We hire out small tethered inspection vehicles to survey crews who follow buried pipelines from light vessels.
We need a new inspection-class underwater ROV that can carry our pipe-tracking set, or leave it ashore.

1. Volume: 12 vehicles a year. This is a premium product: uptime at sea comes before price.
2. Working depth: 450 m in sea water.
3. Thrust at standstill: 600 N ahead, 400 N sideways and 200 N downward. It must turn on the spot and lie level by itself.
4. Payload: 23 kg, weighed in water.
5. Size without tether fittings, and with the tracking coils and all that carries them taken off: within 1.45 x 0.95 x 0.9 m, with every moving part at its furthest.
6. Launch: 200 kg at most, ready to dive with everything fitted. It hangs from one hook and must survive a 3 g snatch.
7. Viewing: a colour zoom camera and lights that look straight ahead, straight up and straight down. The light follows the view. Ahead to down takes 5 s at most.
8. Tether: our 16 mm tether, which pulls with up to 4.4 kN aft, up or down. It brings 400 V DC from a 20 A breaker.
9. Tracking set: three flat search coils, 1000 x 620 mm and 4.8 kg each, with four M20 holes on 895 x 470 mm. They lie side by side ahead of the bow. They sense metal, so what carries them must be non-metallic. The set's electronics stack is 119 mm across, 190 mm high and 1.1 kg, and must stay dry.
10. Acoustic beacon: 84 mm across, about 400 mm long, 2.5 kg, carried upright.
11. A leak or a lost data link must stop all thrusters.
12. The electronics must come out on deck without taking the frame apart.

## Design

**What the sea and the davit ask**

At 450 m the sea presses with 1025 x 9.81 x 450 = 4.5 MPa. I design every dry housing for 5 MPa. For the lift I take 168 kg, so a 3 g snatch is 168 x 9.81 x 3 = 4.9 kN. The tether adds 4.4 kN at the stern. At twelve vehicles a year no mould pays, so most pieces are routed, turned, milled, sawn or printed.

**Five equal thrusters**

Separate thrusters for ahead and sideways would be two pairs of 300 N and 200 N, and each pair would idle while the other works. Four vectored thrusters share both jobs. At 45 degrees they need 600 / (4 x 0.707) = 212 N each for the run ahead. At 36 degrees they need 185 N ahead and 170 N sideways, so I take 36. A fifth, identical one stands upright in the middle.

The propeller is 149 mm across in a 152 mm throat. With a thrust coefficient of 0.33 at 2200 rpm it gives 0.33 x 1025 x 36.7² x 0.149⁴, or about 225 N. I rate it at 226 N. I estimate 850 to 1100 W at the shaft, which is 3.7 to 4.8 N m. The direct-drive motor gives 4.8 N m, or 1106 W, and 6 N m at its peak. There is little in hand if the blades are poor, so a propeller's torque must be measured before the motor is settled.

A dry motor would put 5 MPa across its shaft seal and push the 10 mm shaft in with 390 N. I fill the motors with oil instead, and one compensator keeps it 0.5 bar over the sea. The can, of 6061 with a 3 mm wall round the stator, then carries no depth load. A 6001 bearing between shoulders and circlips takes the thrust both ways, and a 608 floats at the rear. The 3 mm drive pin sees 4.8 / 0.010 = 480 N on each shear plane, or 68 MPa. It bears on a stainless sleeve that is bonded in the hub, not on the nylon.

Nozzles are turned from thick HDPE tube. The 60 propellers a year, in two hands, are printed in PA12 powder.

**A frame that nearly floats**

A metal frame would need more foam to carry it. Polypropylene is lighter than water, so side frames, deck, bottom panel and cross bars are routed from 20 mm sheet. Slotted barrel nuts take the screws in the plates' edges, and hollow dowels locate the plates.

The lower cross bar would brace the side frames best at their toes, but there it would cross the camera's downward picture just aft of centre. So it lies just ahead of the bottom panel, and the toes stand 74 mm ahead of its screws. If the coils took all 400 N sideways, each boom would push its side frame with 400 x 1.55 / 0.825 / 2 = 375 N. About 250 N of that would reach the toe and bend it by 1 mm.

The two concentrated loads go into 6061. A 40 mm lift beam carries a swivel eye rated 1 t in any direction. I estimate 100 MPa at the eye's hole under the snatch. A 50 x 32 mm tether bar carries a second swivel, so the grip turns into the pull. Its stress is about 125 MPa, also an estimate. Milled cheeks spread both loads over the plastic.

About 66 litres of foam at 0.35 kg/l lift 66 x (1.025 - 0.35) = 45 kg. The foam sits on the deck and the pods on the bottom panel, so the vehicle rights itself.

**Two pods, with the flow between them**

One large pod on the centreline would stand under the vertical thruster and put the 400 V drives beside the video. Two pods of 160 mm lie 360 mm apart, which leaves 200 mm between them for the flow of a 190 mm nozzle. Port holds fuses, contactor and drives; starboard holds control, converter and telemetry.

The tubes have a 140 mm bore and a 150 mm waist. The hoop stress is 5 x 75 / 5 = 75 MPa, and I estimate buckling at 130 bar. Each cap has two O-rings. Wedge locks pass the drives' 5 x 30 = 150 W from the tray to the tube.

**A camera that turns with its lamps**

A camera behind a fixed dome would leave the lamps pointing elsewhere. One clamp therefore holds the camera between two lamps and turns the lot by 90 degrees each way. A 24 V gearmotor drives a worm and a 40-tooth wheel: 0.15 x 40 x 0.31 = 1.9 N m, against an estimated need of 1.3. The speed is 150 / 40 rpm, or 22 degrees a second. The worm's 4.8 degree lead angle holds the camera without a brake.

A blow on a lamp would otherwise reach the worm's teeth, so the wheel is the disc of a clutch that slips at 4.8 to 7.2 N m. The sea pushes the 12 mm shaft in with 570 N, which the cover's 6000 bearing takes. An aluminium bed ties the tilt unit to both bow pylons.

**Carrying coils without metal**

Aluminium booms would be the stiff choice, but the coils would sense them. I use 40 mm phenolic laminate box sections with 3 mm walls, and nylon M20 bolts at the coils. With about 10 kg a side at 3 g, a boom on its own would see 294 N x 0.72 m = 212 N m. With a stay from above, the worst moment is that of the part ahead of the gusset, 147 N x 0.32 m = 47 N m. The 22 foam blocks in the coil bars lift 22 x 0.148 x 0.675 = 2.2 kg in water.

The tracker's electronics stand in a painted 6061 housing at the port stern post, and the beacon is strapped to the starboard one.

**Power, leads and stopping**

Five drives limited to 3.2 A take 16 A. The lamps take 1.4 A and the converter 0.4 A, so the total is 17.8 A, or 7.1 kW. A leak in either pod or the termination can, a lost link or the pilot's button drops the contactor, which cuts all five drives.

Within each connector size nearly every kind of circuit has its own number of contacts, so most plugs fit only their own kind of socket. The five motor plugs are alike, and so are the three coil plugs, the two lamp plugs and the two eight-way data plugs, so each of these needs a number on a sleeve, and its socket the same number in paint. The model doesn't show these marks yet. The level thrusters' leads hang in loops from clips under the deck, away from the nozzles. Camera and lamp leads have free loops beside the tilt axis. Oil hoses have self-sealing couplings, so a motor is filled and bled on the bench.

**Building and opening it**

Thrusters, pods, camera and termination are closed as units. Pods go on the bottom panel; thrusters, camera and floats go on the deck. Panel, deck and bars are hung on the starboard frame by their dowels and screwed, and then the port frame closes the box. The tether bar comes next, and the array last.

For service, four screws free the tether bar, which slides out aft. With its leads unplugged, its bow cap off and its wedge locks slackened from there, a pod's aft cap then draws out with its tray.

**Check against the brief**

- Depth 450 m: the dry housings are designed for 5 MPa, to be tested. The port caps, with eight ports each, go first.
- Ahead: 4 x 226 x cos 36° = 731 N, less what is lost on the termination can, which stands in both stern jets. That loss has to be worked out, and the can moved if less than 600 N is left. To be tested.
- Sideways: 531 N if thrust were equal both ways, but two thrusters run in reverse. They must reach 170 N each. To be tested.
- Down: 226 N, to be tested. Upward thrust runs in reverse and will be less.
- Turning: met. With the port pair ahead and the starboard pair equally astern, the pushes cancel, and each newton per thruster gives 4 x 0.38 = 1.5 N m. Level trim: within a degree by estimate, with 14 kg of lead, to be tested in a tank. Without the tracking set it needs 22 kg of lead.
- Payload: 23.5 kg of lift by estimate, with no lead aboard, to be tested. The margin is thin, so room for more foam has to be found before release.
- Size: met, at about 1.31 x 0.84 x 0.79 m. When the camera looks up, the lower lamp's lead swings about 83 mm past the bow, where nothing guards it. A bow guard, or a tilt axis farther aft, must be drawn first.
- Launch mass: 117 kg vehicle, 37 kg mission gear and 14 kg lead make 168 kg, under 200. This sum is also the rated mass, and the first vehicle must be weighed to prove it.
- Snatch and tether pull: stresses are well under the yield of 6061, and the polypropylene at the screws sees about 5 MPa, against a yield near 30; proof loads to be done. The tether's swivel is rated 0.5 t, or 4.9 kN, which leaves only a tenth over the 4.4 kN, and the grip's working load is just 4.4 kN. With the array on, the vehicle hangs about 30 degrees bow down. Its coils would land first and it would tip among the deck crew, so the lift eye must stand over the centre of gravity, array on or off; its places, clear of the vertical thruster's jet, have to be worked out. The model has neither this change nor those that the array's bolts and straps and the missing leak probes need, and all three hold up the release.
- View: up and ahead met. Straight down is met only in part: the lower cross bar's front edge lies 82 mm aft of the camera's axis and 545 mm under the lens, so the picture is clear only when zoomed in to about 17 degrees from fore to aft. The middle coil's lead and rear edge enter only a view wider than about 30 degrees, so the bar sets the limit. This stays open: the bar and the panel's front edge must move aft, by how much is still to be worked out. The lamps turn with the camera. Ahead to down takes 4.1 s by calculation, to be tested.
- Supply: met, 17.8 A of 20.
- Tether bend: its unloaded tail lies at a 140 mm radius, tighter than the 160 mm its restrictor keeps under load. The buyer must be asked for the tether's least radius, and the tail rerouted if it is larger.
- Coils: met, three abreast at a pitch of 655 mm, bolted on 895 x 470 mm, 129 mm ahead of the bow.
- Non-metallic array: missed. Eight stainless M10 bolts hold the gussets above the coils, and eight more, with four steel band clips, fix the beams and their stops at the frame. The tracker must be zeroed with them in place. That is a stopgap: nylon bolts and plastic straps must replace them, in sizes that have to be worked out for the 3 g snatch.
- Tracker electronics: housed dry; their pod joins the pressure test.
- Beacon: met, carried upright in a saddle hollowed to its 84 mm.
- Stop on a lost link: provided, to be tested. Stop on a leak: met only in part, because the camera, lamps, tilt unit and survey pod have no leak probes. Each needs one that drops the contactor too; the extra cores change the contact counts that keep the plugs apart, so these have to be worked out anew.
- Electronics out without taking the frame apart: met; only the tether bar comes off.
- Cost: not costed.
- Uptime: not shown. Seal life and the time to swap a thruster or a tray need working out.

design.py (build123d, millimetres) builds the pieces and their assembly, and ends with product, the parts list, where each made piece names the folder of its shop programs. Its other words: bodies: what moves as one, the first standing still; joins: how the copies of a body hold; joints: a tree, each at 0 in the pose drawn; stops: copies that meet at the end of a range; couples: gears, screws, belts and cables; cables: drawn only; order: each copy with the way it comes from, and how far; show: about six seconds of the product at work; yearly: how many are made in a year; spec: the ratings, loads, sizes and flows of such a product; drives: what moves each axis; tools: tool points with their payload; balances: it walks, flies, swims or balances. Part 1 of 5:

FILE: design.py
"""Inspection-class ROV with five thrusters and a pipe-tracker array. The bow is at -x, port at -y."""

import math
from collections import namedtuple

from build123d import *


UP, DOWN, AFT, FORE, STARBOARD, PORT = (0, 0, 1), (0, 0, -1), (1, 0, 0), (-1, 0, 0), (0, 1, 0), (0, -1, 0)
SIDES = (-1, 1)  # port, starboard
ON, UNDER = (Align.CENTER, Align.CENTER, Align.MIN), (Align.CENTER, Align.CENTER, Align.MAX)


def at(origin, z=UP, x=None):
    """A place with its z axis, which points out of a hole and along a screw toward its head."""
    return Plane(origin, x_dir=x, z_dir=z).location


def polar(r, angle, *z):
    return (r * math.cos(math.radians(angle)), r * math.sin(math.radians(angle)), *z)


def ring_of(count, r, z, out=UP, first=0):
    return [at(polar(r, first + 360 * k / count, z), out) for k in range(count)]


def radial(count, r, z, first=0):
    return [at(polar(r, first + 360 * k / count, z), polar(1, first + 360 * k / count, 0)) for k in range(count)]


# ---------------------------------------------------------------- standards
PITCH = {2.5: 0.45, 3: 0.5, 4: 0.7, 5: 0.8, 6: 1, 8: 1.25, 10: 1.5, 12: 1.75, 16: 2, 20: 2.5}
CLEAR = {2.5: 2.9, 3: 3.4, 4: 4.5, 5: 5.5, 6: 6.6, 8: 9, 10: 11, 20: 21}
PORT_D, PORT_PITCH = 12.7, 1.27  # 1/2-20 UNF port of a micro wet-mate bulkhead connector
LARGE_PORT_D, LARGE_PORT_PITCH = 15.875, 1.411  # 5/8-18 UNF port of a standard one
ELBOW_HOLE, ELBOW_FLOOR, NUT_ROOM = 13, 12, 26  # a right-angle connector passes a plain hole, is turned toward its lead, and is locked by a nut inside
GLAND_PITCH = 1.5
PLAY = 0.06  # a spigot is this much under its bore
TIGHT, TILT_TIGHT = 0.008, 0.01  # one ring of each bearing is pressed by this much; the other slides in an H7 seat
RING_DEPTH, RING_WIDTH = 1.5, 2.8  # gland for a 2 mm O-ring
EDGE_BREAK = 0.3  # on cut edges that a hand or a lead meets
EARTH_DEPTH = 6.5  # blind M3 thread for an earth screw
ANODE_T, ANODE_DEPTH = 12, 9.5  # blind M6 thread for an anode, whose seat is left bare
Swivel = namedtuple("Swivel", "thread length depth base bore bar centre")  # a swivel eye, with the depth of its tapped hole and the height of its ring's centre
LIFT_SWIVEL, TETHER_SWIVEL = Swivel(16, 24, 27, 35, 35, 14, 32.5), Swivel(12, 18, 21, 30, 30, 12, 28)  # 1 t and 0.5 t in any direction
Circlip = namedtuple("Circlip", "seat groove width t beam lug eye gap")  # a circlip, with the diameter and the width of its groove
SHAFT_CLIP, BORE_CLIP = Circlip(12, 11.5, 1.1, 1, 1.8, 3, 1.7, 2), Circlip(28, 29.4, 1.3, 1.2, 2.9, 4.8, 2, 6)  # DIN 471 and DIN 472

# ---------------------------------------------------------------- frame
LENGTH, WIDTH, HEIGHT, PLATE, EDGE_R = 1067, 800, 762, 20, 3
END, OUTSIDE, INSIDE = LENGTH / 2, WIDTH / 2, WIDTH / 2 - PLATE
KNEE_Z, TOE_X = 460, -432  # the front edge leans back from the knee to the toe
SILL_Z, LINTEL_Z = 538, 702  # the three float windows
WINDOW_X = (-476, -165, -105, 120, 182, 484)
BAY_LOW, BAY_HIGH, BAY_AFT = 128, 468, 480
SLOT_LOW, SLOT_HIGH, SLOT_X = 42, 88, (-395, -150, -88, 182, 254, 480)
DECK_Z, PANEL_Z, TETHER_BAR_Z = 505, 12, 92  # undersides
DECK_TOP, PANEL_TOP = DECK_Z + PLATE, PANEL_Z + PLATE
DECK_BOLT_X, PANEL_BOLT_X = (-512.5, -307.5, 102.5, 307.5, 512.5), (-285, -222, 298, 360)
BARREL_D, BARREL_L, BARREL_IN, BARREL_DRILL = 10, 14, 20, 36  # slotted barrel nuts, pressed into blind pockets
DOWEL_D, DOWEL_L, DOWEL_IN = 8, 22, 12  # hollow dowels round a plate's end screws locate it on the side frames
BARREL_DEPTH, PP_PRESS, DOWEL_PLAY = (PLATE + BARREL_L) / 2, 0.1, 0.2
PANEL_X, PANEL_WINDOW, PANEL_RAIL, PANEL_BOW_WINDOW = (-320, 440), (-170, 220), 45, (-295, -215, 110, 335)
# Drained pockets lighten the deck from above, clear of the strips that carry the pylons
DECK_BAYS, BAY_DEPTH, BAY_DRAIN = ((-280, -190, 130, 330), (-170, -80, 130, 330), (80, 170, 130, 330), (120, 170, 10, 110), (190, 280, 27, 240), (320, 410, 240, 330), (430, 480, 27, 280)), 14, 8
CROSS_BAR_W = 42
CROSS_BARS = [Pos(PANEL_X[0] - CROSS_BAR_W / 2 - 1, 0, PANEL_Z), Pos(DECK_BOLT_X[-1], 0, DECK_Z - PLATE)]  # the lower one lies as far aft of the camera's downward view as the panel lets it
CAMERA_SLOT_Y, CAMERA_SLOT_X, HEAVE_HOLE = 58, -250, 196
TILT_HEAD_ROOM, LID_HEAD_ROOM = 16, 10  # the deck clears the heads of the tilt unit's and the termination lid's screws
LIFT_X, LIFT_T, LIFT_LOW, LIFT_WAIST, LIFT_TOP, CHEEK = 144, 40, 638, 698, 760, 12
LIFT_BOLT_Z, CHEEK_BOLT_X, CHEEK_BOLT_Z = (652, 718, 748), (LIFT_X - 30, LIFT_X + 30), 733
# The vehicle hangs 30 degrees bow down, so a snatch of 3 g bends the beam both ways: with 72 MPa, 100 at the eye's hole, and by 1.2 fore and aft
LIFT_SLOT_Y, LIFT_SLOT_L, LIFT_SLOT_W = (185, 290), 90, 30
TETHER_D, TETHER_BAR_W, TETHER_BAR_T = 16, 50, 32  # the bar bears the tether's 4.4 kN with 125 MPa
TOW_ARM_Y, TOW_ARM_L, TOW_WING, TOW_BOLT_Y, TOW_THREAD = 80, 105, 45, 32, 19
TETHER_BOLT_X, TETHER_BAR_THREAD = (END - 38, END - 12), 23.5
# Each end of the bar lies in the slot of a cheek, whose four screws pass the pull and its moment to the side frame: 850 N a screw, 5 MPa on the plastic
ANCHOR_X, ANCHOR_Z, ANCHOR_HALF, ANCHOR_T, ANCHOR_SLOT, ANCHOR_BOLT_Z = END - TETHER_BAR_W / 2, TETHER_BAR_Z + TETHER_BAR_T / 2, 80, 16, 8, (-68, -38, 38, 68)
ANCHOR_SLOT_W, TETHER_BAR_END, TETHER_POCKET_Y, TETHER_POCKET_W, TETHER_POCKET_DEPTH = TETHER_BAR_T + 0.2, INSIDE - ANCHOR_T + ANCHOR_SLOT, (180, 340), 30, 24
# The tether's grip hangs by a wire-rope eye and a shackle from a swivel on the bar, and turns into the pull, be it aft, up, down or sideways. It is drawn lying on the deck
SHACKLE_D, SHACKLE_JAW, SHACKLE_EYE, SHACKLE_EYE_T, SHACKLE_PIN_X, SHACKLE_DROOP, LINK_GAP = 8, 16, 17, 9, 28, 35, 0.1
SHACKLE_R, SHACKLE_PIN_L = (SHACKLE_JAW + SHACKLE_EYE_T) / 2, SHACKLE_JAW + 2 * SHACKLE_EYE_T
SHACKLE = Pos(END + TETHER_SWIVEL.centre, 0, ANCHOR_Z) * Rot(0, SHACKLE_DROOP, 0) * Pos((TETHER_SWIVEL.bore - SHACKLE_D) / 2 + SHACKLE_R - LINK_GAP, 0, 0)
SHACKLE_PIN = at((SHACKLE_PIN_X, -SHACKLE_PIN_L / 2, 0), PORT)
GRIP_X, GRIP_D, GRIP_L, GRIP_BORE, GRIP_SPIGOT, GRIP_SPIGOT_L, BOOT_L = 740, 34, 100, TETHER_D + 0.4, 26, 20, 200
GRIP = at((GRIP_X, 0, GRIP_D / 2), AFT, UP)  # z runs up the tether, x toward the wire-rope eye
ROPE_D, ROPE_LOOP_R, ROPE_ROOT = 5, 9.5, (19, 0, 40)
SADDLE_Z, SADDLE_L, SADDLE_FLOOR, SADDLE_BOLT_Z = 420, 190, 11.5, (440, 555)

# ---------------------------------------------------------------- floats and padding
FLOAT_Y, FLOAT_EDGE = INSIDE - 5, 25
LOBE_X, LOBE_W, LOBE_NOSE, LOBE_HIGH, LOBE_TAIL = (-466, 121), 210, 95, 181, 155
STERN_X, STERN_HIGH, STERN_CORNER = (170, 530), 165, 70
LOBE_Y = FLOAT_Y - LOBE_W / 2
# A block is bonded with epoxy to each lobe's inner face, beside the heave nozzle and over the middle of the five motors
INNER_X, INNER_L, INNER_W, INNER_R = -40, 260, 60, 10
INNER_Y = FLOAT_Y - LOBE_W - INNER_W / 2
WELL_X, WELL_Y, DRAIN_X, DRAIN_Y = (240, 495), 270, (300, 410), (27, 217)  # the stern float's well, and the two windows in its floor
LOBE_BOLT_X, STERN_BOLT_X, STERN_BOLT_Y, FLOAT_SEAT, FLOAT_POCKET = (-330, 10), (290, 440), 315, 124, 36
PAD_X, PAD_Z, PAD_D, TIE_X = (-470, 102), 739, 78, (-396, -190, -85, 75)

# ---------------------------------------------------------------- thrusters: z runs from the motor to the nozzle's outlet, y toward the pylon
VECTOR_ANGLE, THRUSTER_X, THRUSTER_Y, THRUSTER_Z, HEAVE_Z = 36, 352, 215, 350, 585
NOZZLE_D, THROAT_D, OUTLET_D, NOZZLE_HALF = 190, 152, 170, 60
STRUT_Z, STRUT_D, STRUT_L, STRUT_THREAD, STRUT_SEAT = -22, 8, 50, 11, 37.5
STRUT_TAP = 10.7  # the threads are blind, for their floors part the sea from the oil round the seal
PROP_D, PROP_PITCH, PROP_BORE, BLADES, HUB_D, HUB_Z, PIN_Z = 149, 120, 14, 4, 44, (-4, 32), -1.6
# A steel sleeve is bonded in the hub. It takes the cross pin's torque in a slot and passes it on by a hexagon, whose face takes the thrust.
# The nut, at 4 N m, clamps the sleeve's end wall on the shaft's step with 85 MPa, and doesn't load the nylon
DRIVE_BORE, DRIVE_STEP, DRIVE_TOP, DRIVE_HEX, DRIVE_HEX_L, DRIVE_SLOT = 10, HUB_Z[1] - 3, HUB_Z[1] + 0.3, 24, 8, (3.1, 4.4)
PROP_THREAD, PROP_WASHER_T = 6, 1.6
CAN_D, CAN_Z = 60, (-180, -14)
CAN_BODY, CAN_BORE, CAN_NECK_Z = 76, 70, (-158, -150)  # the can widens round its stator, from the neck through the clamp into the nozzle
# The stator has short, tooth-wound coils. The rotor's sleeved magnets lie on a steel ring with an aluminium hub
STATOR_Z, ROTOR_D, WINDING = (-140, -60), 48, 6
# Bent pliers reach the larger circlip between the seal carrier and the rotor
FRONT_BEARING_Z, REAR_BEARING_Z, CHAMBER_Z, SEAL_Z = -40, -155, -158, (-28, -14, -8)
LEAD_R, LEAD_Z, OIL_Z, CARRIER_RING_Z, WASHER_T = 15, STATOR_Z[0] - 4, -164, -35, 1
FRONT_SEAT, PRELOAD_GAP, REAR_HOLE = 28, 0.6, 16  # the front bearing locates the shaft both ways; the rear one floats on a wave washer
# Each ring of the front bearing lies between a shoulder and a circlip: the circlips take the thrust ahead, the shoulders that astern
SHAFT_CLIP_Z, BORE_CLIP_Z, CARRIER_BACK = FRONT_BEARING_Z + 8 + SHAFT_CLIP.t / 2, FRONT_BEARING_Z - BORE_CLIP.t / 2, FRONT_BEARING_Z - 4
MOUTH_D, MOUTH_Z = CAN_BORE + 1.2, -26.5  # the carrier's O-ring goes in past the strut holes without touching them
CAP_BORE, CAP_T, CAP_SPIGOT, CAP_BOLT_R = 36, 10, 9, 24
CLAMP_Z, CLAMP_L, CLAMP_HALF, CLAMP_GAP, CLAMP_EAR, CLAMP_FLOOR = -105, 50, 50, 0.5, 12, 5.5
STRAP_HALF = CAN_BODY / 2 + 6
PYLON_T, PYLON_RAKE, PYLON_FOOT, PYLON_H = 25, 50, 80, DECK_Z - THRUSTER_Z
HEAVE_FOOT_Y, DECK_POCKET, DECK_POCKET_D = (125, 195), 5, 19

THRUSTERS = [
    *[Pos(end * THRUSTER_X, side * THRUSTER_Y, THRUSTER_Z) * Rot(0, 0, -end * side * VECTOR_ANGLE) * at((0, 0, 0), AFT, STARBOARD) for end in (-1, 1) for side in SIDES],
    at((0, 0, HEAVE_Z), UP, PORT),
]
RIGHT_HANDED = (0, 3, 4)
STRUTS, STRUT_SEATS, STRUT_THREADS = (radial(3, r, STRUT_Z, 30) for r in (STRUT_SEAT + STRUT_L, STRUT_SEAT, MOUTH_D / 2))
# A motor is filled under vacuum and bled on the bench, cap up; its hose coupling is self-sealing, so it goes on and off the vehicle without letting air in
OIL_PORTS, COUPLING_L = radial(2, CAN_D / 2 - 0.5, OIL_Z, 90), 32  # bleed plug, hose coupling
CAP_BOLTS = ring_of(6, CAP_BOLT_R, -CAP_T, DOWN)
CAN_EARTH = at((-14, 0, CHAMBER_Z), DOWN, polar(1, 60, 0))
STRAP_BOLTS = [at((x, -CLAMP_EAR, z), PORT) for x in (-STRAP_HALF, STRAP_HALF) for z in (-14, 14)]
SADDLE_BOLTS = [at((0, CLAMP_HALF - CLAMP_FLOOR, z), PORT) for z in (-14, 14)]
PYLON_BOLTS = [at((0, PYLON_H, -PYLON_RAKE + z), STARBOARD) for z in (-27, 27)]
HEAVE_BOLTS = [at((0, y, CLAMP_L / 2)) for y in HEAVE_FOOT_Y]

# ---------------------------------------------------------------- pods: z runs aft, y up
POD_D, POD_BORE, POD_SEAT, POD_Z, POD_Y, POD_HEIGHT = 160, 140, 142, (-225, 275), 180, 100
POD_WAIST, POD_COLLAR = 150, 29.5  # the waist buckles at 130 bar; the collars lie against the cradles, so that a pod can't slide
POD_FLANGE, POD_SPIGOT, POD_RECESS_D, POD_FLOOR, POD_RING_Z, POD_RING_ROOT = 14, 18, 120, -6, (-5.5, -12), 137
CRADLE_X, CRADLE_BOLT, CRADLE_EAR = [z - side * (POD_COLLAR + 0.5 + PLATE / 2) for z, side in zip(POD_Z, SIDES)], 92, 30
PODS = [at((0, side * POD_Y, PANEL_TOP + POD_HEIGHT), AFT, STARBOARD) for side in SIDES]  # power, control
# A cap's screws catch 7 before its first O-ring, and draw it home; two of them, moved to the jacking threads, push it off.
POD_BOLT_R, POD_BOLT_DEPTH = (POD_D + POD_SEAT) / 4, 22.5
POD_BOLTS, POD_JACKS = ring_of(4, POD_BOLT_R, POD_FLANGE, first=45), ring_of(2, POD_BOLT_R, POD_FLANGE)
POD_PORTS, LARGE_PORTS = [Pos(*polar(49, angle, POD_FLANGE)) for angle in (30, 70, 110, 150, 200, 250, 290, 340)], (4, 7)
MICRO_PORT_HOLES, LARGE_PORT_HOLES = ([p for k, p in enumerate(POD_PORTS) if (k in LARGE_PORTS) == large] for large in (False, True))
ANODE_BOLT, POD_EARTH = at((0, -42, POD_FLANGE)), at((-6, -22, POD_FLOOR), DOWN, AFT)
TRAY_T, TRAY_L, TRAY_W, TRAY_DROP, TRAY_BOLT_Z, STANDOFF = 4, 450, 120, 2, 19, 10
# A tray goes in with 10 to spare on each side. Two wedge locks, tightened from the bow, then pass its 150 W to the tube and the sea with a drop of 30 K.
LOCK_X, LOCK_H, LOCK_GRIP = (80, 440), 10, 3
TRAY_PLACE = at((0, -TRAY_DROP, POD_Z[1] + POD_FLOOR), STARBOARD, DOWN)  # x runs forward from the cap, z up
BOARD_T, BOARD_L, BOARD_W, BOARD_X = 2, 150, 90, (330, 135)  # fuse board, controller board
BOARD_HOLES = [(x * (BOARD_L / 2 - 5), y * (BOARD_W / 2 - 5)) for x in (-1, 1) for y in (-1, 1)]
FUSE_BOARD = at((BOARD_X[0], 0, TRAY_T - STANDOFF), DOWN, AFT)
CONTROLLER = Pos(BOARD_X[1], 0, STANDOFF)
MODULES = {  # length, width, height of a bought unit, which has a foot at each end
    "Motor drive": (62, 56, 26), "Contactor": (40, 40, 34), "Converter": (100, 60, 20), "Lamp dimmer": (100, 60, 26),
    "Telemetry unit": (90, 56, 24), "Compass": (34, 34, 14), "Terminal block": (30, 50, 20), "Leak probe": (16, 16, 64),
}
MODULE_FOOT, FOOT_T = 10, 2.5
POWER_MODULES = [*[("Motor drive", Pos(100 + 88 * k, 0, TRAY_T)) for k in range(4)], ("Motor drive", at((112, 0, 0), DOWN, AFT)), ("Contactor", at((204, 0, 0), DOWN, AFT)),
                 ("Leak probe", at((44, 0, 0), DOWN, AFT))]
CONTROL_MODULES = [("Telemetry unit", Pos(285, 0, TRAY_T)), ("Compass", Pos(385, 0, TRAY_T)), ("Converter", at((150, 0, 0), DOWN, AFT)), ("Lamp dimmer", at((300, 0, 0), DOWN, AFT)),
                   ("Leak probe", at((385, 0, 0), DOWN, AFT))]
TRAY_WAYS, GROMMET_D = [(430, 0), (225, 44), (225, -44), (48, 44)], 16
COMPENSATOR = at((350, -330, PANEL_TOP + PYLON_H), AFT, PORT)  # keeps the motors' oil over sea pressure
# Trim. With foam of 0.35 kg/l and glass fibre of 1.85, the bare vehicle weighs 117 kg and lifts 23.5 in sea water. With the array (37 kg, 9.5 in water) and 14 kg of lead
# it floats within a degree of level, with 1 kg to spare for its leads, its centre of buoyancy 75 over its centre of gravity.
# Without the array it is level with seven weights on the spare holes at the bow and four at the stern
WEIGHT_L, WEIGHT_W, WEIGHT_T, WEIGHT_HOLES, WEIGHTS_HIGH = 120, 60, 25, (-25, 25), (2, 1, 2, 2)  # each pair of upright studs takes up to three
WEIGHT_STACKS, SPARE_STACKS = [Pos(400, y, PANEL_TOP) for y in (-62, 0, 62, 280)], [Pos(-275, y, PANEL_TOP) for y in (-62, 0, 62)]

# ---------------------------------------------------------------- camera: z looks forward, y up
CAMERA_D, CAMERA_L, CAMERA_BORE, CAMERA_THREAD, CAMERA_SETBACK = 89, 241, 78, 85, 35
TILT_X, TILT_Z = -445, 610
CAMERA_CAP_D, CAMERA_CAP_T, LIP, RING_OPENING = 83, 10, 4, 69
WINDOW_D, WINDOW_T, WINDOW_BORE, WINDOW_LAND = 75.8, 25, 50, 10  # a plain disc on a wide ledge: at 50 bar, 7 MPa at its centre and 10 on its seat
CAMERA_END = CAMERA_L / 2 - LIP - CAMERA_CAP_T
WINDOW_SEAT, WINDOW_RING_Z = CAMERA_END + CAMERA_CAP_T - WINDOW_T, CAMERA_END - 6
YOKE = at((TILT_X, 0, TILT_Z), FORE, PORT)
CAMERA = YOKE * Pos(0, 0, -CAMERA_SETBACK)  # its tail balances the lamps' heads
SLED_T, SLED_L, SLED_W, SLED_DROP, SLED_BOLT_Z, BLOCK_X, BLOCK_TAIL = 3, 170, 44, 29, 14, (100, 155), 83
# The zoom block's lens rests in a ring that stands against the window's ledge, on O-rings inside and out, which damp it
LENS_D, SUPPORT_T, SUPPORT_PLAY, SUPPORT_RELIEF, SUPPORT_RING_Z = 42, 7.5, 0.4, (66, 1), 3.5
SUPPORT, SUPPORT_VENTS = CAMERA * Pos(0, 0, WINDOW_SEAT - WINDOW_LAND - SUPPORT_T), ring_of(3, 29, SUPPORT_T, first=90)
SLED_PLACE = at((0, -SLED_DROP, CAMERA_CAP_T - CAMERA_END), STARBOARD, UP)
YOKE_HALF, YOKE_W, YOKE_TOP, YOKE_SCREW_Y, YOKE_LUG, YOKE_PIN_X, TRUNNION = 60, 24, 130, (50, 123), (-14, 34), 53, 12
# An aluminium bed frames the camera's slot, and is bolted to both bow pylons: under full thrust the camera nods 0.7 degrees
BED_T, BED_NOSE, BED_AFT, BED_Y, BED_CASE_Y, BED_EAR_Y = 20, -515, -210, 100, 122, 154
BED_BRIDGE_X = (CAMERA_SLOT_X + BED_AFT) / 2
# tilt unit: z runs outboard along the tilt axis, x aft, y up
TILT = at((TILT_X, -YOKE_HALF - 2, TILT_Z), PORT, AFT)
CASE_X, CASE_T, CASE_BASE, CASE_R, WHEEL_POCKET, POCKET_FLOOR = (-36, 50), 60, DECK_TOP + BED_T - TILT_Z, 36, 48, 20
MODULE, WHEEL_TEETH, WORM_D, WORM_LEAD, WORM_Y, WORM_Z, WHEEL_W, BACKLASH = 1, 40, 12, 3.15, -26.07, 30, 8, 0.06
HELIX = math.degrees(math.atan(WORM_LEAD / math.pi / WORM_D))
WHEEL_LEAD = math.pi * MODULE * WHEEL_TEETH / math.sin(math.radians(HELIX))
WORM_SHOULDER, WORM_TAIL, WORM_BORE, MOTOR_SEAT, MOTOR_PLATE_T, COVER_Z = 19, 32, 16, 36, 6, 50
WORM_SLOT = (3.2, 6)  # the gearmotor's tang floats in it, so that the two shafts needn't be quite in line
# The wall behind the shaft's seal backs it to within 0.12 of the shaft, and holds an O-ring as a second barrier
TILT_SEAL_D, TILT_SEAL_Z, TILT_SEAT_D, TILT_HOLE, TILT_RELIEF, TILT_RELIEF_Z = 22, (1, 6), 21, 12.2, 16, 14
SEAL_PRESS = 0.08  # the seal's case is this much over its seat
BARRIER_Z, BARRIER_ROOT, BARRIER_W, BARRIER_CORD = 9.5, 14.4, 2, 1.5
# Slip clutch: a disc spring presses the wheel with 1500 N between the shaft's flange and a plate that is keyed to the shaft. Greased, the two faces hold 4.8 to 7.2 N m,
# more than the drive's peak of 3.7
CLUTCH_D, CLUTCH_FLANGE_T, CLUTCH_PLATE_T, CLUTCH_THREAD, CLUTCH_FLATS, CLUTCH_NUT_T, CLUTCH_END, WHEEL_BORE = 36, 4, 2.5, 16, 13, 4, 43, 28
DISC_D, DISC_BORE, DISC_T, DISC_FREE, DISC_FITTED = 31.5, 16.3, 1.25, 2.15, 1.6  # DIN 2093 B 31.5
WHEEL_Z = (WORM_Z - WHEEL_W / 2, WORM_Z + WHEEL_W / 2)
JOURNAL_END, DISC_Z = WHEEL_Z[1] - 1.5, WHEEL_Z[1] + CLUTCH_PLATE_T
CUP_SEAT, CUP_FLANGE, CUP_D, CUP_END = 44, 8, 42, 134
WORM = at((0, WORM_Y, WORM_Z), AFT, STARBOARD)  # z runs aft along the worm, x up
CASE_BOLTS = [at((x, CASE_BASE, z), PORT) for x, z in ((-22, 20), (22, 20), (22, 48))]
COVER_BOLTS = ring_of(4, 29, CASE_T + 8, first=45)
CUP_BOLTS = ring_of(4, 26, CASE_X[1] + CUP_FLANGE, first=45)
POT_BOLTS = ring_of(2, 17, COVER_Z, DOWN)
PLATE_BOLTS = ring_of(2, 15.1, MOTOR_SEAT + MOTOR_PLATE_T, first=-45)
MOTOR_SEATS = ring_of(2, 10.6, MOTOR_SEAT, DOWN, first=30)
MOTOR_WAY = polar(15, 70)
# The clamp's lug meets the head of a stop screw at 90 degrees up or down, or at 60 or 30 if the screw is moved on.
STOP_X, STOP_HEAD, STOP_STEPS, STOP_DEPTH = 24, 10, (0, 30, 60), 11.5
STOP_HOLES = [Rot(0, 0, side * step) * at((side * STOP_X, -(YOKE_W + STOP_HEAD) / 2, 0), DOWN) for step in STOP_STEPS for side in SIDES]
# lamps: z shines forward, y points along the plug. They ride over and under the camera, and light what it looks at
LAMP_Z, LAMP_Y, LAMP_HEAD, LAMP_HEAD_Z, LAMP_THREAD, LAMP_BORE, LAMP_MOUTH, LAMP_MOUTH_Z = (-30, 57), 86, 80, 27, 76, 44, 54, 36
GLASS_D, GLASS_T, GLASS_SEAT, GLASS_RING = 70, 15, 54, 59  # the glass seals on its face and stands 12 proud, so it lifts off once its ring is unscrewed
BULB_RIM, BULB_L, BULB_PINS, HOLDER_Z = 50.7, 38, 5.3, (2, 7, 12)  # MR16 with a GY5.3 base; the holder's underside, ears and face
LAMP_FLOOR = LAMP_Z[0] + ELBOW_FLOOR
LAMP_EARTH, HOLDER_FEET = Pos(-16, 0, LAMP_FLOOR) * Rot(0, 0, 60), ring_of(2, 14.5, LAMP_FLOOR, first=90)
LAMPS = [YOKE * Pos(0, side * LAMP_Y, 0) * Rot(0, 0, turn) for side, turn in zip(SIDES, (180, 90))]  # lower, upper
DECK_WAYS = [(-160, side * 80) for side in SIDES]
# clips under the deck hold the thruster leads away from the nozzles
CLIP_DROP, CLIP_REACH, BOW_LOOP, STERN_LOOP, BOW_RUN_X, BOW_RUN_Y = 6.5, 13, (10, 205), (40, 285), (-275, -375), (-68, 94)
CLIPS = [at((x, y, DECK_Z), DOWN, PORT) for x, y in (*[(x, side * y) for x, y in (BOW_LOOP, STERN_LOOP) for side in SIDES], *[(x, y) for x in BOW_RUN_X for y in BOW_RUN_Y])]
CLIP_BOLTS = [c * Pos(CLIP_REACH, 0, 0) for c in CLIPS]

# ---------------------------------------------------------------- stern: tether termination, survey pod, beacon
TERM_D, TERM_BORE, TERM_L, TERM_LID, TERM_SPIGOT, TERM_FLOOR, TERM_GLAND_Z, TERM_SEAM_Z = 96, 76, 169, 12, 10, 16, -118, (-152, -140)
TERMINATION = Pos(585, 0, DECK_Z - TERM_LID)
TERM_BOLT_R, HANGER_DEPTH, TERM_SPOT_FACE = 43, 11.5, 28
TERM_BOLTS, TERM_JACKS, TERM_HANGERS = ring_of(4, TERM_BOLT_R, TERM_LID, first=45), ring_of(2, TERM_BOLT_R, TERM_LID), ring_of(4, 30, TERM_LID)
TERM_INLET, TERM_OUTLET, TERM_GLAND = at((-17, 0, -TERM_L), DOWN), at((23, 0, -TERM_L), DOWN), at((TERM_D / 2 - 1.5, 0, TERM_GLAND_Z), AFT)
TERMINAL_BLOCK, TERM_PROBE, TERM_EARTH = at((0, 0, -TERM_SPIGOT), DOWN, AFT), at((23, 21, -TERM_SPIGOT), DOWN), at((8, -24, TERM_FLOOR - TERM_L), UP, FORE)
SURVEY_X, SURVEY_Y, SURVEY_Z, SURVEY_D, SURVEY_BORE = 622, -350, 370, 140, 120
SURVEY_L, SURVEY_STEP, SURVEY_WELL, SURVEY_FLOOR, SURVEY_LEDGE, SURVEY_FLANGE = 270, 52, 25, 38, 65, 18
SURVEY = Pos(SURVEY_X, SURVEY_Y, SURVEY_Z)
SURVEY_BOLTS = ring_of(4, 65.5, SURVEY_L, first=45)
SURVEY_GLANDS = [at((x, 0, SURVEY_WELL), DOWN) for x in (-17, 17)]  # a slotted socket of 24 passes between them and the well's wall
SURVEY_SEAM_Z, SURVEY_SPIGOT, LINER_T, LINER_W = 60, 12, 1.5, 24
# The mouth of the well's drain is milled into the sloping foot, and the drill starts on its flat floor
SURVEY_DRAIN, DRAIN_MOUTH, DRAIN_MOUTH_DEPTH, DRAIN_D, DRAIN_L = radial(1, 49, 10, -90), 8, 7, 5, 16
# The electronics stack stands on a dowel, under a rubber pad that the cap squeezes by 0.6; its leads come up through its bore to two plugs
STACK_TOP, STACK_BORE, STACK_PAD, STACK_DOWEL = SURVEY_L - SURVEY_SPIGOT - 3.4, 16, 4, Pos(51, 0, SURVEY_LEDGE)
STACK_PLUGS = [Pos(side * 28, 0, STACK_TOP + 8) for side in SIDES]
BEACON_X, BEACON_Y, BEACON_Z, BEACON_D = 590, 358, 340, 84
BEACON_TOP, BEACON_HEAD_D, BEACON_STEM, BEACON_SCREWS = 402, 72, 92, ring_of(4, 32, 0, DOWN, first=45)
BAND_T, BAND_W, BAND_Z, STAY_BAND_X, BOOM_BAND_X = 0.8, 12, (448, 585), 466, 385
TWIN_BUCKLES, BOOM_TIE_X = (18, 50), 680  # two clips, joined end to end, go round the survey pod and its post

# ---------------------------------------------------------------- array
BOX, BOX_WALL, BOX_Y = 40, 3, OUTSIDE + 20
CORE_PLAY, CORE_L, CORE_R, CORE_GAP, GLUE_LINE = 2, 145, 3, 3, 0.1
CORE = BOX - 2 * BOX_WALL - CORE_PLAY
STAY_FOOT, STAY_ANGLE, STAY_X, STAY_STOP = (-490, 428), 13.5, (-850, 1060), -61
STAY_VENT, VENT_D = Pos(STAY_X[1] - 22, 0, BOX / 2), 8  # just under the plug, so that a stay floods at once and holds no air
BOOM_FOOT, BOOM_ANGLE, BOOM_X, BOOM_STOP = (-440, 182), -2.5, (-1205, 880), -61
STOP_D, GUSSET_T, STAY_GUSSET_X, BOOM_GUSSET_X = 50, 6, (-695, -745), (-725, -850)
SLEEVE_D, SLEEVE_HOLE, RAIL_TIE_X = 16, 16.5, (-270, 50)  # a sleeve keeps each steel bolt from crushing its box section
COIL_BAR_X, COIL_BAR_L, COIL_BAR_Z = (-715, -1610), 1850, 148
COIL_L, COIL_W, COIL_TUBE, COIL_CORNER, COIL_Z, COIL_PITCH, COIL_FOOT_Z = 1000, 620, 34, 70, 88, 655, 66
COIL_BOLT, BAR_TIE_Y = COIL_PITCH - BOX_Y, (-700, -620, 0, 620)
COIL_BOLT_Y = [k * COIL_PITCH + side * COIL_BOLT for k in (-1, 0, 1) for side in SIDES]
COIL_BAR_TOP, COIL_X = COIL_BAR_Z + BOX / 2, sum(COIL_BAR_X) / 2
JUNCTION_W, JUNCTION_PITCH = 30, 34  # each coil plugs into its own socket here, and so does the lead to the survey pod
JUNCTION = Pos(COIL_BAR_X[0] + (BOX - JUNCTION_W) / 2, -325, COIL_BAR_TOP)
JUNCTION_PORTS = [(kind, at((JUNCTION_W / 2, (k - 1.5) * JUNCTION_PITCH, JUNCTION_W / 2), AFT)) for k, kind in enumerate(("Coil", "Data", "Coil", "Coil"))]
STAY, BOOM = (Pos(x, 0, z) * Rot(0, -angle, 0) for (x, z), angle in ((STAY_FOOT, STAY_ANGLE), (BOOM_FOOT, BOOM_ANGLE)))


def centre_z(foot, angle, x):
    """The height of a stay's or boom's centre line at x."""
    return foot[1] + (x - foot[0]) * math.tan(math.radians(angle))


def half_depth(angle):
    return BOX / 2 / math.cos(math.radians(angle))


def boom_face(x, side):
    """The height of the boom's top (1) or underside (-1) at x."""
    return centre_z(BOOM_FOOT, BOOM_ANGLE, x) + side * half_depth(BOOM_ANGLE)


def spot(place, *point):
    return (place * Pos(*point)).position


def way(place, *direction):
    return spot(place, *direction) - place.position


def module_bolts(name, place=Pos()):
    return [place * Pos(side * (MODULES[name][0] + MODULE_FOOT) / 2, 0, 0) for side in SIDES]


def edge_bolts(xs, z=PLATE / 2, y=INSIDE):
    return [at((x, side * y, z), (0, side, 0)) for side in SIDES for x in xs]


def barrel_holes(xs):
    return [Pos(x, side * (INSIDE - BARREL_IN), PLATE) for side in SIDES for x in xs]


def from_top(places):
    """The same holes, entered from the top of a plate that lies on z = 0."""
    return [Pos(p.position.X, p.position.Y, PLATE) for p in places]


def ends(xs):
    return sorted({xs[0], xs[-1]})


CLAMPS = [*[t * Pos(0, 0, CLAMP_Z) for t in THRUSTERS], COMPENSATOR]
BED_PYLON_BOLTS = from_top([c * b for c in CLAMPS[:2] for b in PYLON_BOLTS])
DECK_PYLON_BOLTS = from_top([*[c * b for c in CLAMPS[2:4] for b in PYLON_BOLTS], *[CLAMPS[4] * b for b in HEAVE_BOLTS]])
BED_TILT_BOLTS = from_top([TILT * b for b in CASE_BOLTS])
BED_BRIDGE_BOLTS, BED_ANODE = [Pos(BED_BRIDGE_X, side * 45, BED_T) for side in SIDES], Pos(BED_BRIDGE_X, 0, BED_T)
DECK_FLOAT_BOLTS = [Pos(x, side * y, PLATE) for side in SIDES for xs, y in ((LOBE_BOLT_X, LOBE_Y), (STERN_BOLT_X, STERN_BOLT_Y)) for x in xs]
DECK_CLIP_BOLTS, BAY_DRAINS = from_top(CLIP_BOLTS), [Pos(x0 + 12, side * (y0 + 12), PLATE - BAY_DEPTH) for x0, _, y0, _ in DECK_BAYS for side in SIDES]
DECK_TERM_BOLTS, DECK_LID_BOLTS = (from_top([TERMINATION * b for b in bolts]) for bolts in (TERM_HANGERS, TERM_BOLTS))
PANEL_CRADLE_BOLTS = [Pos(x, side * POD_Y + y, PLATE) for x in CRADLE_X for side in SIDES for y in (-CRADLE_BOLT, CRADLE_BOLT)]
PANEL_PYLON_BOLTS = from_top([COMPENSATOR * b for b in PYLON_BOLTS])
PANEL_WEIGHT_BOLTS = from_top([stack * Pos(x, 0, 0) for stack in WEIGHT_STACKS + SPARE_STACKS for x in WEIGHT_HOLES])
TETHER_BAR_BOLTS, TETHER_ANODE = edge_bolts(TETHER_BOLT_X, TETHER_BAR_T / 2, TETHER_BAR_END), Pos(ANCHOR_X, -TOW_ARM_Y, TETHER_BAR_T)
ANCHOR_BOLTS, ANCHOR_BAR_BOLTS = [Pos(0, z, ANCHOR_T) for z in ANCHOR_BOLT_Z], [Pos(x - ANCHOR_X, 0, ANCHOR_T - ANCHOR_SLOT) for x in TETHER_BOLT_X]
PLATE_EDGES = [(DECK_BOLT_X, DECK_Z), (PANEL_BOLT_X, PANEL_Z), *[([bar.position.X], bar.position.Z) for bar in CROSS_BARS]]
SIDE_DOWELS = [Pos(x, z + PLATE / 2, PLATE) for xs, z in PLATE_EDGES for x in ends(xs)]
SIDE_BOLTS = [Pos(x, z, PLATE) for x, z in (
    *[(x, z + PLATE / 2) for xs, z in PLATE_EDGES for x in xs[1:-1]], *[(x, ANCHOR_Z) for x in TETHER_BOLT_X],
    *[(LIFT_X, z) for z in LIFT_BOLT_Z], *[(x, CHEEK_BOLT_Z) for x in CHEEK_BOLT_X])]
SIDE_ANCHOR_BOLTS = [Pos(ANCHOR_X, ANCHOR_Z + z, PLATE) for z in ANCHOR_BOLT_Z]
SIDE_BOX_BOLTS, SIDE_SPARE_HOLE = [Pos(*foot, PLATE) for foot in (STAY_FOOT, BOOM_FOOT)], Pos(DECK_BOLT_X[-1], DECK_Z - 1.5 * PLATE, PLATE)
SIDE_SADDLE_BOLTS = [at((END, z, PLATE / 2), AFT) for z in SADDLE_BOLT_Z]
GUSSET_BOLTS = [*[spot(STAY, x, 0, 0) for x in STAY_GUSSET_X], *[spot(BOOM, x, 0, 0) for x in BOOM_GUSSET_X]]
BOOM_COIL_BOLTS = [BOOM.inverse() * Pos(x, 0, boom_face(x, 1) + 2) for x in COIL_BAR_X]
TRAY_BOLTS = [at((TRAY_T, y, TRAY_BOLT_Z), AFT) for y in (-12, 12)]
SLED_BOLTS = [at((SLED_T, y, SLED_BOLT_Z), AFT) for y in (-12, 12)]
PORT_CAP_BOLTS = [Pos(0, 0, -POD_Z[1]) * TRAY_PLACE * b * Pos(0, 0, -TRAY_T) for b in TRAY_BOLTS]
CAMERA_CAP_BOLTS = [Pos(0, 0, CAMERA_END) * SLED_PLACE * b * Pos(0, 0, -SLED_T) for b in SLED_BOLTS]
YOKE_BORE, YOKE_BORE_DEPTH, YOKE_PIN = at((YOKE_HALF, 0, 0), AFT), 19, Pos(YOKE_PIN_X, 0, YOKE_W / 2)
YOKE_SEATS = [(CAMERA_D, [Pos(0, 0, YOKE_W / 2)]), (CAN_D, [Pos(0, side * LAMP_Y, YOKE_W / 2) for side in SIDES])]
YOKE_SCREWS, YOKE_HEAD_DEPTH = [at((-CLAMP_EAR, side * y, 0), FORE) for side in SIDES for y in YOKE_SCREW_Y], 28
YOKE_THREADS, YOKE_THREAD_DEPTH = [screw * Pos(0, 0, -CLAMP_EAR - CLAMP_GAP) for screw in YOKE_SCREWS], 14
TETHER_EYE, TOW_ARM = at((END, 0, TETHER_BAR_T / 2), AFT, UP), Pos(END, TOW_ARM_Y, TETHER_BAR_T)
TOW_ARM_BOLTS = [Pos(-TETHER_BAR_W / 2, side * TOW_BOLT_Y, PLATE) for side in SIDES]
TOW_BOLTS = [TOW_ARM * b * Pos(0, 0, -PLATE) for b in TOW_ARM_BOLTS]
LIFT_BEAM_BOLTS = [at((side * (INSIDE - CHEEK), z, LIFT_T / 2), (side, 0, 0)) for side in SIDES for z in LIFT_BOLT_Z]
EYE_BOLT, LIFT_ANODE = at((0, LIFT_WAIST, LIFT_T / 2), STARBOARD, UP), at((60, (LIFT_LOW + LIFT_WAIST) / 2, 0), DOWN)
CRADLE_HOLES = [at((side * POD_Y + x, y, PLATE / 2), out) for y, out in ((POD_HEIGHT - CLAMP_GAP, STARBOARD), (0, PORT)) for side in SIDES for x in (-CRADLE_BOLT, CRADLE_BOLT)]
POD_STRAP_HOLES = [at((x, CRADLE_EAR, PLATE / 2), STARBOARD) for x in (-CRADLE_BOLT, CRADLE_BOLT)]


# ================================================================ sketches and holes
def outline(*corners, plane=Plane.XY):
    """A closed sketch through corners (x, y). A third number rounds that corner or, if negative, chamfers it."""
    area = sum(a[0] * b[1] - a[1] * b[0] for a, b in zip(corners, corners[1:] + corners[:1]))
    with BuildSketch(plane) as s:
        Polygon(*[c[:2] for c in corners[::1 if area > 0 else -1]], align=None)
        for x, y, size in (c for c in corners if len(c) > 2 and c[2]):
            corner = s.vertices().sort_by_distance((x, y))[0]
            fillet(corner, size) if size > 0 else chamfer(corner, -size)
    return s.sketch


def half_section(*corners):
    """The half section of a round piece, as corners (diameter, z)."""
    return outline(*[(c[0] / 2, *c[1:]) for c in corners], plane=Plane.XZ)


def symmetric(*corners):
    """These corners, then their mirror images about the y axis."""
    return (*corners, *[(-c[0], *c[1:]) for c in reversed(corners)])


def window(x0, x1, y0, y1, *radii):
    return outline(*[(*c, r) for c, r in zip(((x0, y0), (x1, y0), (x1, y1), (x0, y1)), radii * 4)])


def gland(d, root, z, rising=True, width=RING_WIDTH):
    """The corners of an O-ring groove from diameter d to its root, centred on z."""
    a, b = (z - width / 2, z + width / 2)[::1 if rising else -1]
    return (d, a), (root, a), (root, b), (d, b)


def seam(d, root, z, rising=True, width=2):
    """The corners of an open groove, with both its edges broken."""
    first, *floor, last = gland(d, root, z, rising, width)
    return (*first, -EDGE_BREAK), *floor, (*last, -EDGE_BREAK)


def break_edges(plate):
    """All round the top and the underside of a plate, and of its windows and pockets."""
    under, *_, top = plate.faces().filter_by(Axis.Z).group_by(Axis.Z)
    chamfer(under.edges() + top.edges(), EDGE_BREAK)


def holes(places, d, depth):
    with Locations(*places):
        Cylinder(d / 2, depth, align=UNDER, mode=Mode.SUBTRACT)


def tapped_holes(places, d, depth):
    """Blind threads, with the pilot 2.5 pitches deeper."""
    holes(places, d, depth)
    holes(places, d - PITCH[d], depth + 2.5 * PITCH[d])


def lifted(places, dz):
    return [p * Pos(0, 0, dz) for p in places]

# ================================================================ frame
def make_side_frame():
    with BuildPart() as p:
        extrude(outline((TOE_X, 0, 45), (END, 0, 30), (END, HEIGHT, 100), (-END, HEIGHT, 130), (-END, KNEE_Z, 150)), PLATE)
        for k, radii in enumerate(((8, 15, 15, 75), (15,), (15, 25, 50, 15))):
            extrude(window(*WINDOW_X[2 * k:2 * k + 2], SILL_Z, LINTEL_Z, *radii), PLATE, mode=Mode.SUBTRACT)
        extrude(outline((-402, BAY_LOW, 30), (BAY_AFT, BAY_LOW, 55), (BAY_AFT, BAY_HIGH, 50), (-476, BAY_HIGH, 15)), PLATE, mode=Mode.SUBTRACT)
        for k, radii in enumerate(((10, 20, 20, 10), (12,), (10,))):
            extrude(window(*SLOT_X[2 * k:2 * k + 2], SLOT_LOW, SLOT_HIGH, *radii), PLATE, mode=Mode.SUBTRACT)
        fillet(p.faces().filter_by(Axis.Z).edges(), EDGE_R)
        holes([*SIDE_BOLTS, SIDE_SPARE_HOLE], CLEAR[6], PLATE)
        holes(SIDE_DOWELS, DOWEL_D + DOWEL_PLAY, PLATE)
        holes(SIDE_ANCHOR_BOLTS, CLEAR[8], PLATE)
        holes(SIDE_BOX_BOLTS, CLEAR[10], PLATE)
        tapped_holes(SIDE_SADDLE_BOLTS, 6, 16)
    return p.part


def barrel_nut_holes(xs):
    holes(barrel_holes(xs), BARREL_D - PP_PRESS, BARREL_DEPTH)
    holes(edge_bolts(xs), CLEAR[6], BARREL_DRILL)
    holes(edge_bolts(ends(xs)), DOWEL_D - PP_PRESS, DOWEL_IN)


def both_sides(*windows):
    return [window(x0, x1, side * y0, side * y1, 12) for x0, x1, y0, y1 in windows for side in SIDES]


def make_deck():
    tab_x, tab_r = TERMINATION.position.X, TERM_D / 2 + 6
    half = ((CAMERA_SLOT_X, CAMERA_SLOT_Y, 20), (-END, CAMERA_SLOT_Y, 10), (-END, INSIDE), (END, INSIDE), (END, tab_r, 12), (tab_x + tab_r, tab_r, tab_r - 10))
    with BuildPart() as p:
        extrude(outline(*half, *[(x, -y, *r) for x, y, *r in reversed(half)]), PLATE)
        holes([Pos(0, 0, PLATE)], HEAVE_HOLE, PLATE)
        holes([Pos(x, y, PLATE) for x, y in DECK_WAYS], 32, PLATE)
        for side in SIDES:
            extrude(window(*DRAIN_X, *[side * y for y in DRAIN_Y], 8), PLATE, mode=Mode.SUBTRACT)
        for bay in both_sides(*DECK_BAYS):
            extrude(Pos(0, 0, PLATE) * bay, -BAY_DEPTH, mode=Mode.SUBTRACT)
        holes(BAY_DRAINS, BAY_DRAIN, PLATE - BAY_DEPTH)
        holes(DECK_PYLON_BOLTS, DECK_POCKET_D, DECK_POCKET)
        holes(DECK_PYLON_BOLTS + BED_PYLON_BOLTS, CLEAR[8], PLATE)
        holes(BED_BRIDGE_BOLTS + DECK_TERM_BOLTS, CLEAR[6], PLATE)
        holes(BED_TILT_BOLTS, TILT_HEAD_ROOM, PLATE)
        holes(DECK_LID_BOLTS, LID_HEAD_ROOM, PLATE)
        holes(DECK_CLIP_BOLTS, 5, PLATE)
        holes(DECK_FLOAT_BOLTS, CLEAR[10], PLATE)
        barrel_nut_holes(DECK_BOLT_X)
    return p.part


def make_bottom_panel():
    with BuildPart() as p:
        extrude(window(*PANEL_X, -INSIDE, INSIDE, 0), PLATE)
        extrude(window(*PANEL_WINDOW, PANEL_RAIL - INSIDE, INSIDE - PANEL_RAIL, 40), PLATE, mode=Mode.SUBTRACT)
        for opening in both_sides(PANEL_BOW_WINDOW):
            extrude(opening, PLATE, mode=Mode.SUBTRACT)
        holes(PANEL_CRADLE_BOLTS + PANEL_PYLON_BOLTS, CLEAR[8], PLATE)
        holes(PANEL_WEIGHT_BOLTS, 6, PLATE)
        barrel_nut_holes(PANEL_BOLT_X)
    return p.part


def make_cross_bar():
    with BuildPart() as p:
        Box(CROSS_BAR_W, 2 * INSIDE, PLATE, align=ON)
        barrel_nut_holes([0])
    return p.part


def tether_pockets():
    return [window(ANCHOR_X - TETHER_POCKET_W / 2, ANCHOR_X + TETHER_POCKET_W / 2, *[side * y for y in TETHER_POCKET_Y], 10) for side in SIDES]


def make_tether_bar():
    """With its four screws out, it slides aft out of its cheeks, and the pods' trays can be drawn."""
    with BuildPart() as p:
        extrude(window(END - TETHER_BAR_W, END, -TETHER_BAR_END, TETHER_BAR_END, 0), TETHER_BAR_T)
        for pocket in tether_pockets():
            extrude(Pos(0, 0, TETHER_BAR_T) * pocket, -TETHER_POCKET_DEPTH, mode=Mode.SUBTRACT)
        break_edges(p)
        tapped_holes([TETHER_EYE], TETHER_SWIVEL.thread, TETHER_SWIVEL.depth)
        tapped_holes(TETHER_BAR_BOLTS, 6, TETHER_BAR_THREAD)
        tapped_holes(TOW_BOLTS, 8, TOW_THREAD)
        tapped_holes([TETHER_ANODE], 6, ANODE_DEPTH)
    return p.part


def make_tether_cheek():
    with BuildPart() as p:
        extrude(outline(*symmetric((12, -ANCHOR_HALF, 8), (TETHER_BAR_W / 2, -30, 10), (TETHER_BAR_W / 2, 30, 10), (12, ANCHOR_HALF, 8))), ANCHOR_T)
        with Locations((0, 0, ANCHOR_T)):
            Box(TETHER_BAR_W, ANCHOR_SLOT_W, ANCHOR_SLOT, align=UNDER, mode=Mode.SUBTRACT)
        holes(ANCHOR_BOLTS, 8, ANCHOR_T)
        holes(ANCHOR_BAR_BOLTS, CLEAR[6], ANCHOR_T - ANCHOR_SLOT)
    return p.part


def make_camera_bed():
    case_aft = TILT_X + CASE_X[1]
    half = ((CAMERA_SLOT_X, CAMERA_SLOT_Y, 20), (BED_NOSE, CAMERA_SLOT_Y, 10), (BED_NOSE, BED_CASE_Y - 4, 14), (TILT_X - 20, BED_EAR_Y, 14), (TILT_X + 4, BED_EAR_Y, 12), (TILT_X + 24, BED_CASE_Y, 14),
            (case_aft, BED_CASE_Y, 10), (case_aft + 22, BED_Y, 20), (BED_AFT, BED_Y, 30))
    with BuildPart() as p:
        extrude(outline(*half, *[(x, -y, *r) for x, y, *r in reversed(half)]), BED_T)
        break_edges(p)
        holes(BED_PYLON_BOLTS, CLEAR[8], BED_T)
        holes(BED_TILT_BOLTS, CLEAR[6], BED_T)
        holes(BED_BRIDGE_BOLTS, 6, BED_T)
        tapped_holes([BED_ANODE], 6, ANODE_DEPTH)
    return p.part


def make_tow_arm():
    """It stands on the tether bar, clear of the swivel, with an eye for a handling line."""
    half = ((-TETHER_BAR_W, TOW_WING, 3), (0, TOW_WING, 3), (0, 22, 8), (TOW_ARM_L, 15, 13))
    with BuildPart() as p:
        extrude(outline(*half, *[(x, -y, *r) for x, y, *r in reversed(half)]), PLATE)
        holes([Pos(TOW_ARM_L - 16, 0, PLATE)], 12, PLATE)
        holes(TOW_ARM_BOLTS, CLEAR[8], PLATE)
    return p.part


def make_lift_beam():
    tip = INSIDE - CHEEK
    with BuildPart() as p:
        extrude(outline(*symmetric((tip, LIFT_LOW), (tip, LIFT_TOP), (tip - 32, LIFT_TOP, 10), (tip - 90, LIFT_WAIST, 40))), LIFT_T)
        with BuildSketch(), Locations(*[(side * y, (LIFT_LOW + LIFT_WAIST) / 2) for side in SIDES for y in LIFT_SLOT_Y]):
            SlotOverall(LIFT_SLOT_L, LIFT_SLOT_W)
        extrude(amount=LIFT_T, mode=Mode.SUBTRACT)
        break_edges(p)
        tapped_holes(LIFT_BEAM_BOLTS, 6, 20)
        tapped_holes([LIFT_ANODE], 6, ANODE_DEPTH)
        tapped_holes([EYE_BOLT], LIFT_SWIVEL.thread, LIFT_SWIVEL.depth)
    return p.part


def make_lift_cheek():
    with BuildPart() as p:
        extrude(outline(*symmetric((LIFT_T / 2, LIFT_LOW, 6), (LIFT_T / 2, LIFT_BOLT_Z[1], 8), (42, LIFT_BOLT_Z[1], 6), (42, LIFT_TOP, 6))), CHEEK)
        holes([Pos(0, z, CHEEK) for z in LIFT_BOLT_Z], CLEAR[6], CHEEK)
        holes([Pos(x - LIFT_X, CHEEK_BOLT_Z, CHEEK) for x in CHEEK_BOLT_X], 6, CHEEK)
    return p.part


def float_bolt_holes(points):
    holes([Pos(x, y, FLOAT_SEAT) for x, y in points], CLEAR[10], FLOAT_SEAT)
    holes([Pos(x, y, LOBE_HIGH) for x, y in points], FLOAT_POCKET, LOBE_HIGH - FLOAT_SEAT)


def lobe_profile():
    return outline((LOBE_X[0], 0), (LOBE_X[1], 0), (LOBE_X[1], LOBE_TAIL), (LOBE_X[0], LOBE_HIGH, LOBE_NOSE), plane=Plane.XZ)


def make_bow_float():
    with BuildPart() as p:
        extrude(lobe_profile(), LOBE_W / 2, both=True)
        fillet([e for e in p.faces().filter_by(Axis.Y).edges() if e.center().Z > 1 and e.center().X < LOBE_X[1] - 1], FLOAT_EDGE)
        float_bolt_holes([(x, 0) for x in LOBE_BOLT_X])
    return p.part


def make_inner_float():
    with BuildPart() as p:
        with BuildSketch(Plane.YZ):
            RectangleRounded(INNER_W, LOBE_TAIL, INNER_R)
        extrude(amount=INNER_L / 2, both=True)
    return p.part


def stern_plan():
    return window(*STERN_X, -FLOAT_Y, FLOAT_Y, FLOAT_EDGE + 5, STERN_CORNER, STERN_CORNER, FLOAT_EDGE + 5)


def stern_well():
    return window(*WELL_X, -WELL_Y, WELL_Y, 20)


def make_stern_float():
    with BuildPart() as p:
        extrude(stern_plan(), STERN_HIGH)
        fillet(p.faces().sort_by(Axis.Z)[-1].edges(), FLOAT_EDGE)
        extrude(stern_well(), STERN_HIGH, mode=Mode.SUBTRACT)
        float_bolt_holes([(x, side * STERN_BOLT_Y) for side in SIDES for x in STERN_BOLT_X])
    return p.part


def make_rail_padding():
    """A slit foam sleeve that pinches the rail; straight where the rail begins to curve"""
    with BuildPart() as p:
        with BuildSketch(Plane.YZ.offset(PAD_X[0])):
            Circle(PAD_D / 2)
            with Locations((0, HEIGHT - PAD_Z)):
                Rectangle(PLATE - 1, PAD_D, align=(Align.CENTER, Align.MAX), mode=Mode.SUBTRACT)
        extrude(amount=PAD_X[1] - PAD_X[0])
    return p.part


# ================================================================ thruster
def make_nozzle():
    with BuildPart() as p:
        revolve(half_section(
            (NOZZLE_D - 8, -NOZZLE_HALF, 1.5), (NOZZLE_D, -NOZZLE_HALF, 1.5),
            *gland(NOZZLE_D, NOZZLE_D - 2, -40, width=2), *gland(NOZZLE_D, NOZZLE_D - 2, -33, width=2),
            (NOZZLE_D, -5, 100), (OUTLET_D, NOZZLE_HALF, 1.5), (OUTLET_D - 8, NOZZLE_HALF, 1.5), (THROAT_D, 30, 60), (THROAT_D, -30, 30)), Axis.Z)
        holes(lifted(STRUTS, 8), 14, 8)
        holes(STRUTS, STRUT_D + 0.2, 15)
    return p.part


def make_motor_can():
    back, front = CAN_Z
    wall, floor = REAR_BEARING_Z + 7, REAR_BEARING_Z - PRELOAD_GAP
    with BuildPart() as p:
        revolve(half_section(
            (CAP_BORE, back, -1), (CAN_D, back, -0.5), (CAN_D, CAN_NECK_Z[0]), (CAN_BODY, CAN_NECK_Z[1]), (CAN_BODY, front, -0.5),
            (MOUTH_D, front, -0.5), (MOUTH_D, MOUTH_Z), (CAN_BORE, MOUTH_Z - 2), (CAN_BORE, STATOR_Z[0]),
            (CAN_BORE - 3, STATOR_Z[0]), (CAN_BORE - 3, wall), (24, wall), (22, wall - 0.6), (22, floor), (REAR_HOLE, floor), (REAR_HOLE, CHAMBER_Z), (CAP_BORE, CHAMBER_Z)), Axis.Z)
        tapped_holes([CAN_EARTH], 3, EARTH_DEPTH)
        tapped_holes([Pos(0, 0, back + CAP_T) * b for b in CAP_BOLTS], 4, 8)
        holes([at((LEAD_R, 0, CHAMBER_Z), DOWN)], 4.5, wall - CHAMBER_Z)
        holes(lifted(STRUT_SEATS, 2), STRUT_D + 0.1, 2)
        holes(STRUT_SEATS, 6.2, 3)
        holes(lifted(OIL_PORTS, 1), 10, 1)
        holes(OIL_PORTS, 5, 13)
    return p.part


def make_seal_carrier():
    spigot, step, front = CAN_BORE - PLAY, MOUTH_D - PLAY, CAN_Z[1]
    with BuildPart() as p:
        revolve(half_section(
            (FRONT_SEAT, CARRIER_BACK, -0.5), (spigot, CARRIER_BACK, -1), *gland(spigot, CAN_BORE - 2 * RING_DEPTH, CARRIER_RING_Z), (spigot, MOUTH_Z - 1.5),
            (step, MOUTH_Z + 0.5), (step, front), (CAN_BODY, front), (CAN_BODY, front + 2), (HUB_D + 2, HUB_Z[0] - 2), (13, HUB_Z[0] - 2), (13, SEAL_Z[2]), (21, SEAL_Z[2]), (21, SEAL_Z[1], -0.5),
            (23, SEAL_Z[1]), (23, FRONT_BEARING_Z + 8), (FRONT_SEAT, FRONT_BEARING_Z + 8), *gland(FRONT_SEAT, BORE_CLIP.groove, BORE_CLIP_Z, False, BORE_CLIP.width)), Axis.Z)
        tapped_holes(STRUT_THREADS, 6, STRUT_TAP)
    return p.part


def make_end_cap():
    spigot, floor = CAP_BORE - PLAY, ELBOW_FLOOR - CAP_T
    with BuildPart() as p:
        revolve(half_section(
            (ELBOW_HOLE, -CAP_T), (CAN_D, -CAP_T, -1), (CAN_D, 0, -0.5), (spigot, 0), *gland(spigot, CAP_BORE - 2 * RING_DEPTH, CAP_SPIGOT / 2),
            (spigot, CAP_SPIGOT, -1), (NUT_ROOM, CAP_SPIGOT), (NUT_ROOM, floor), (ELBOW_HOLE, floor)), Axis.Z)
        holes(CAP_BOLTS, CLEAR[4], CAP_T)
    return p.part
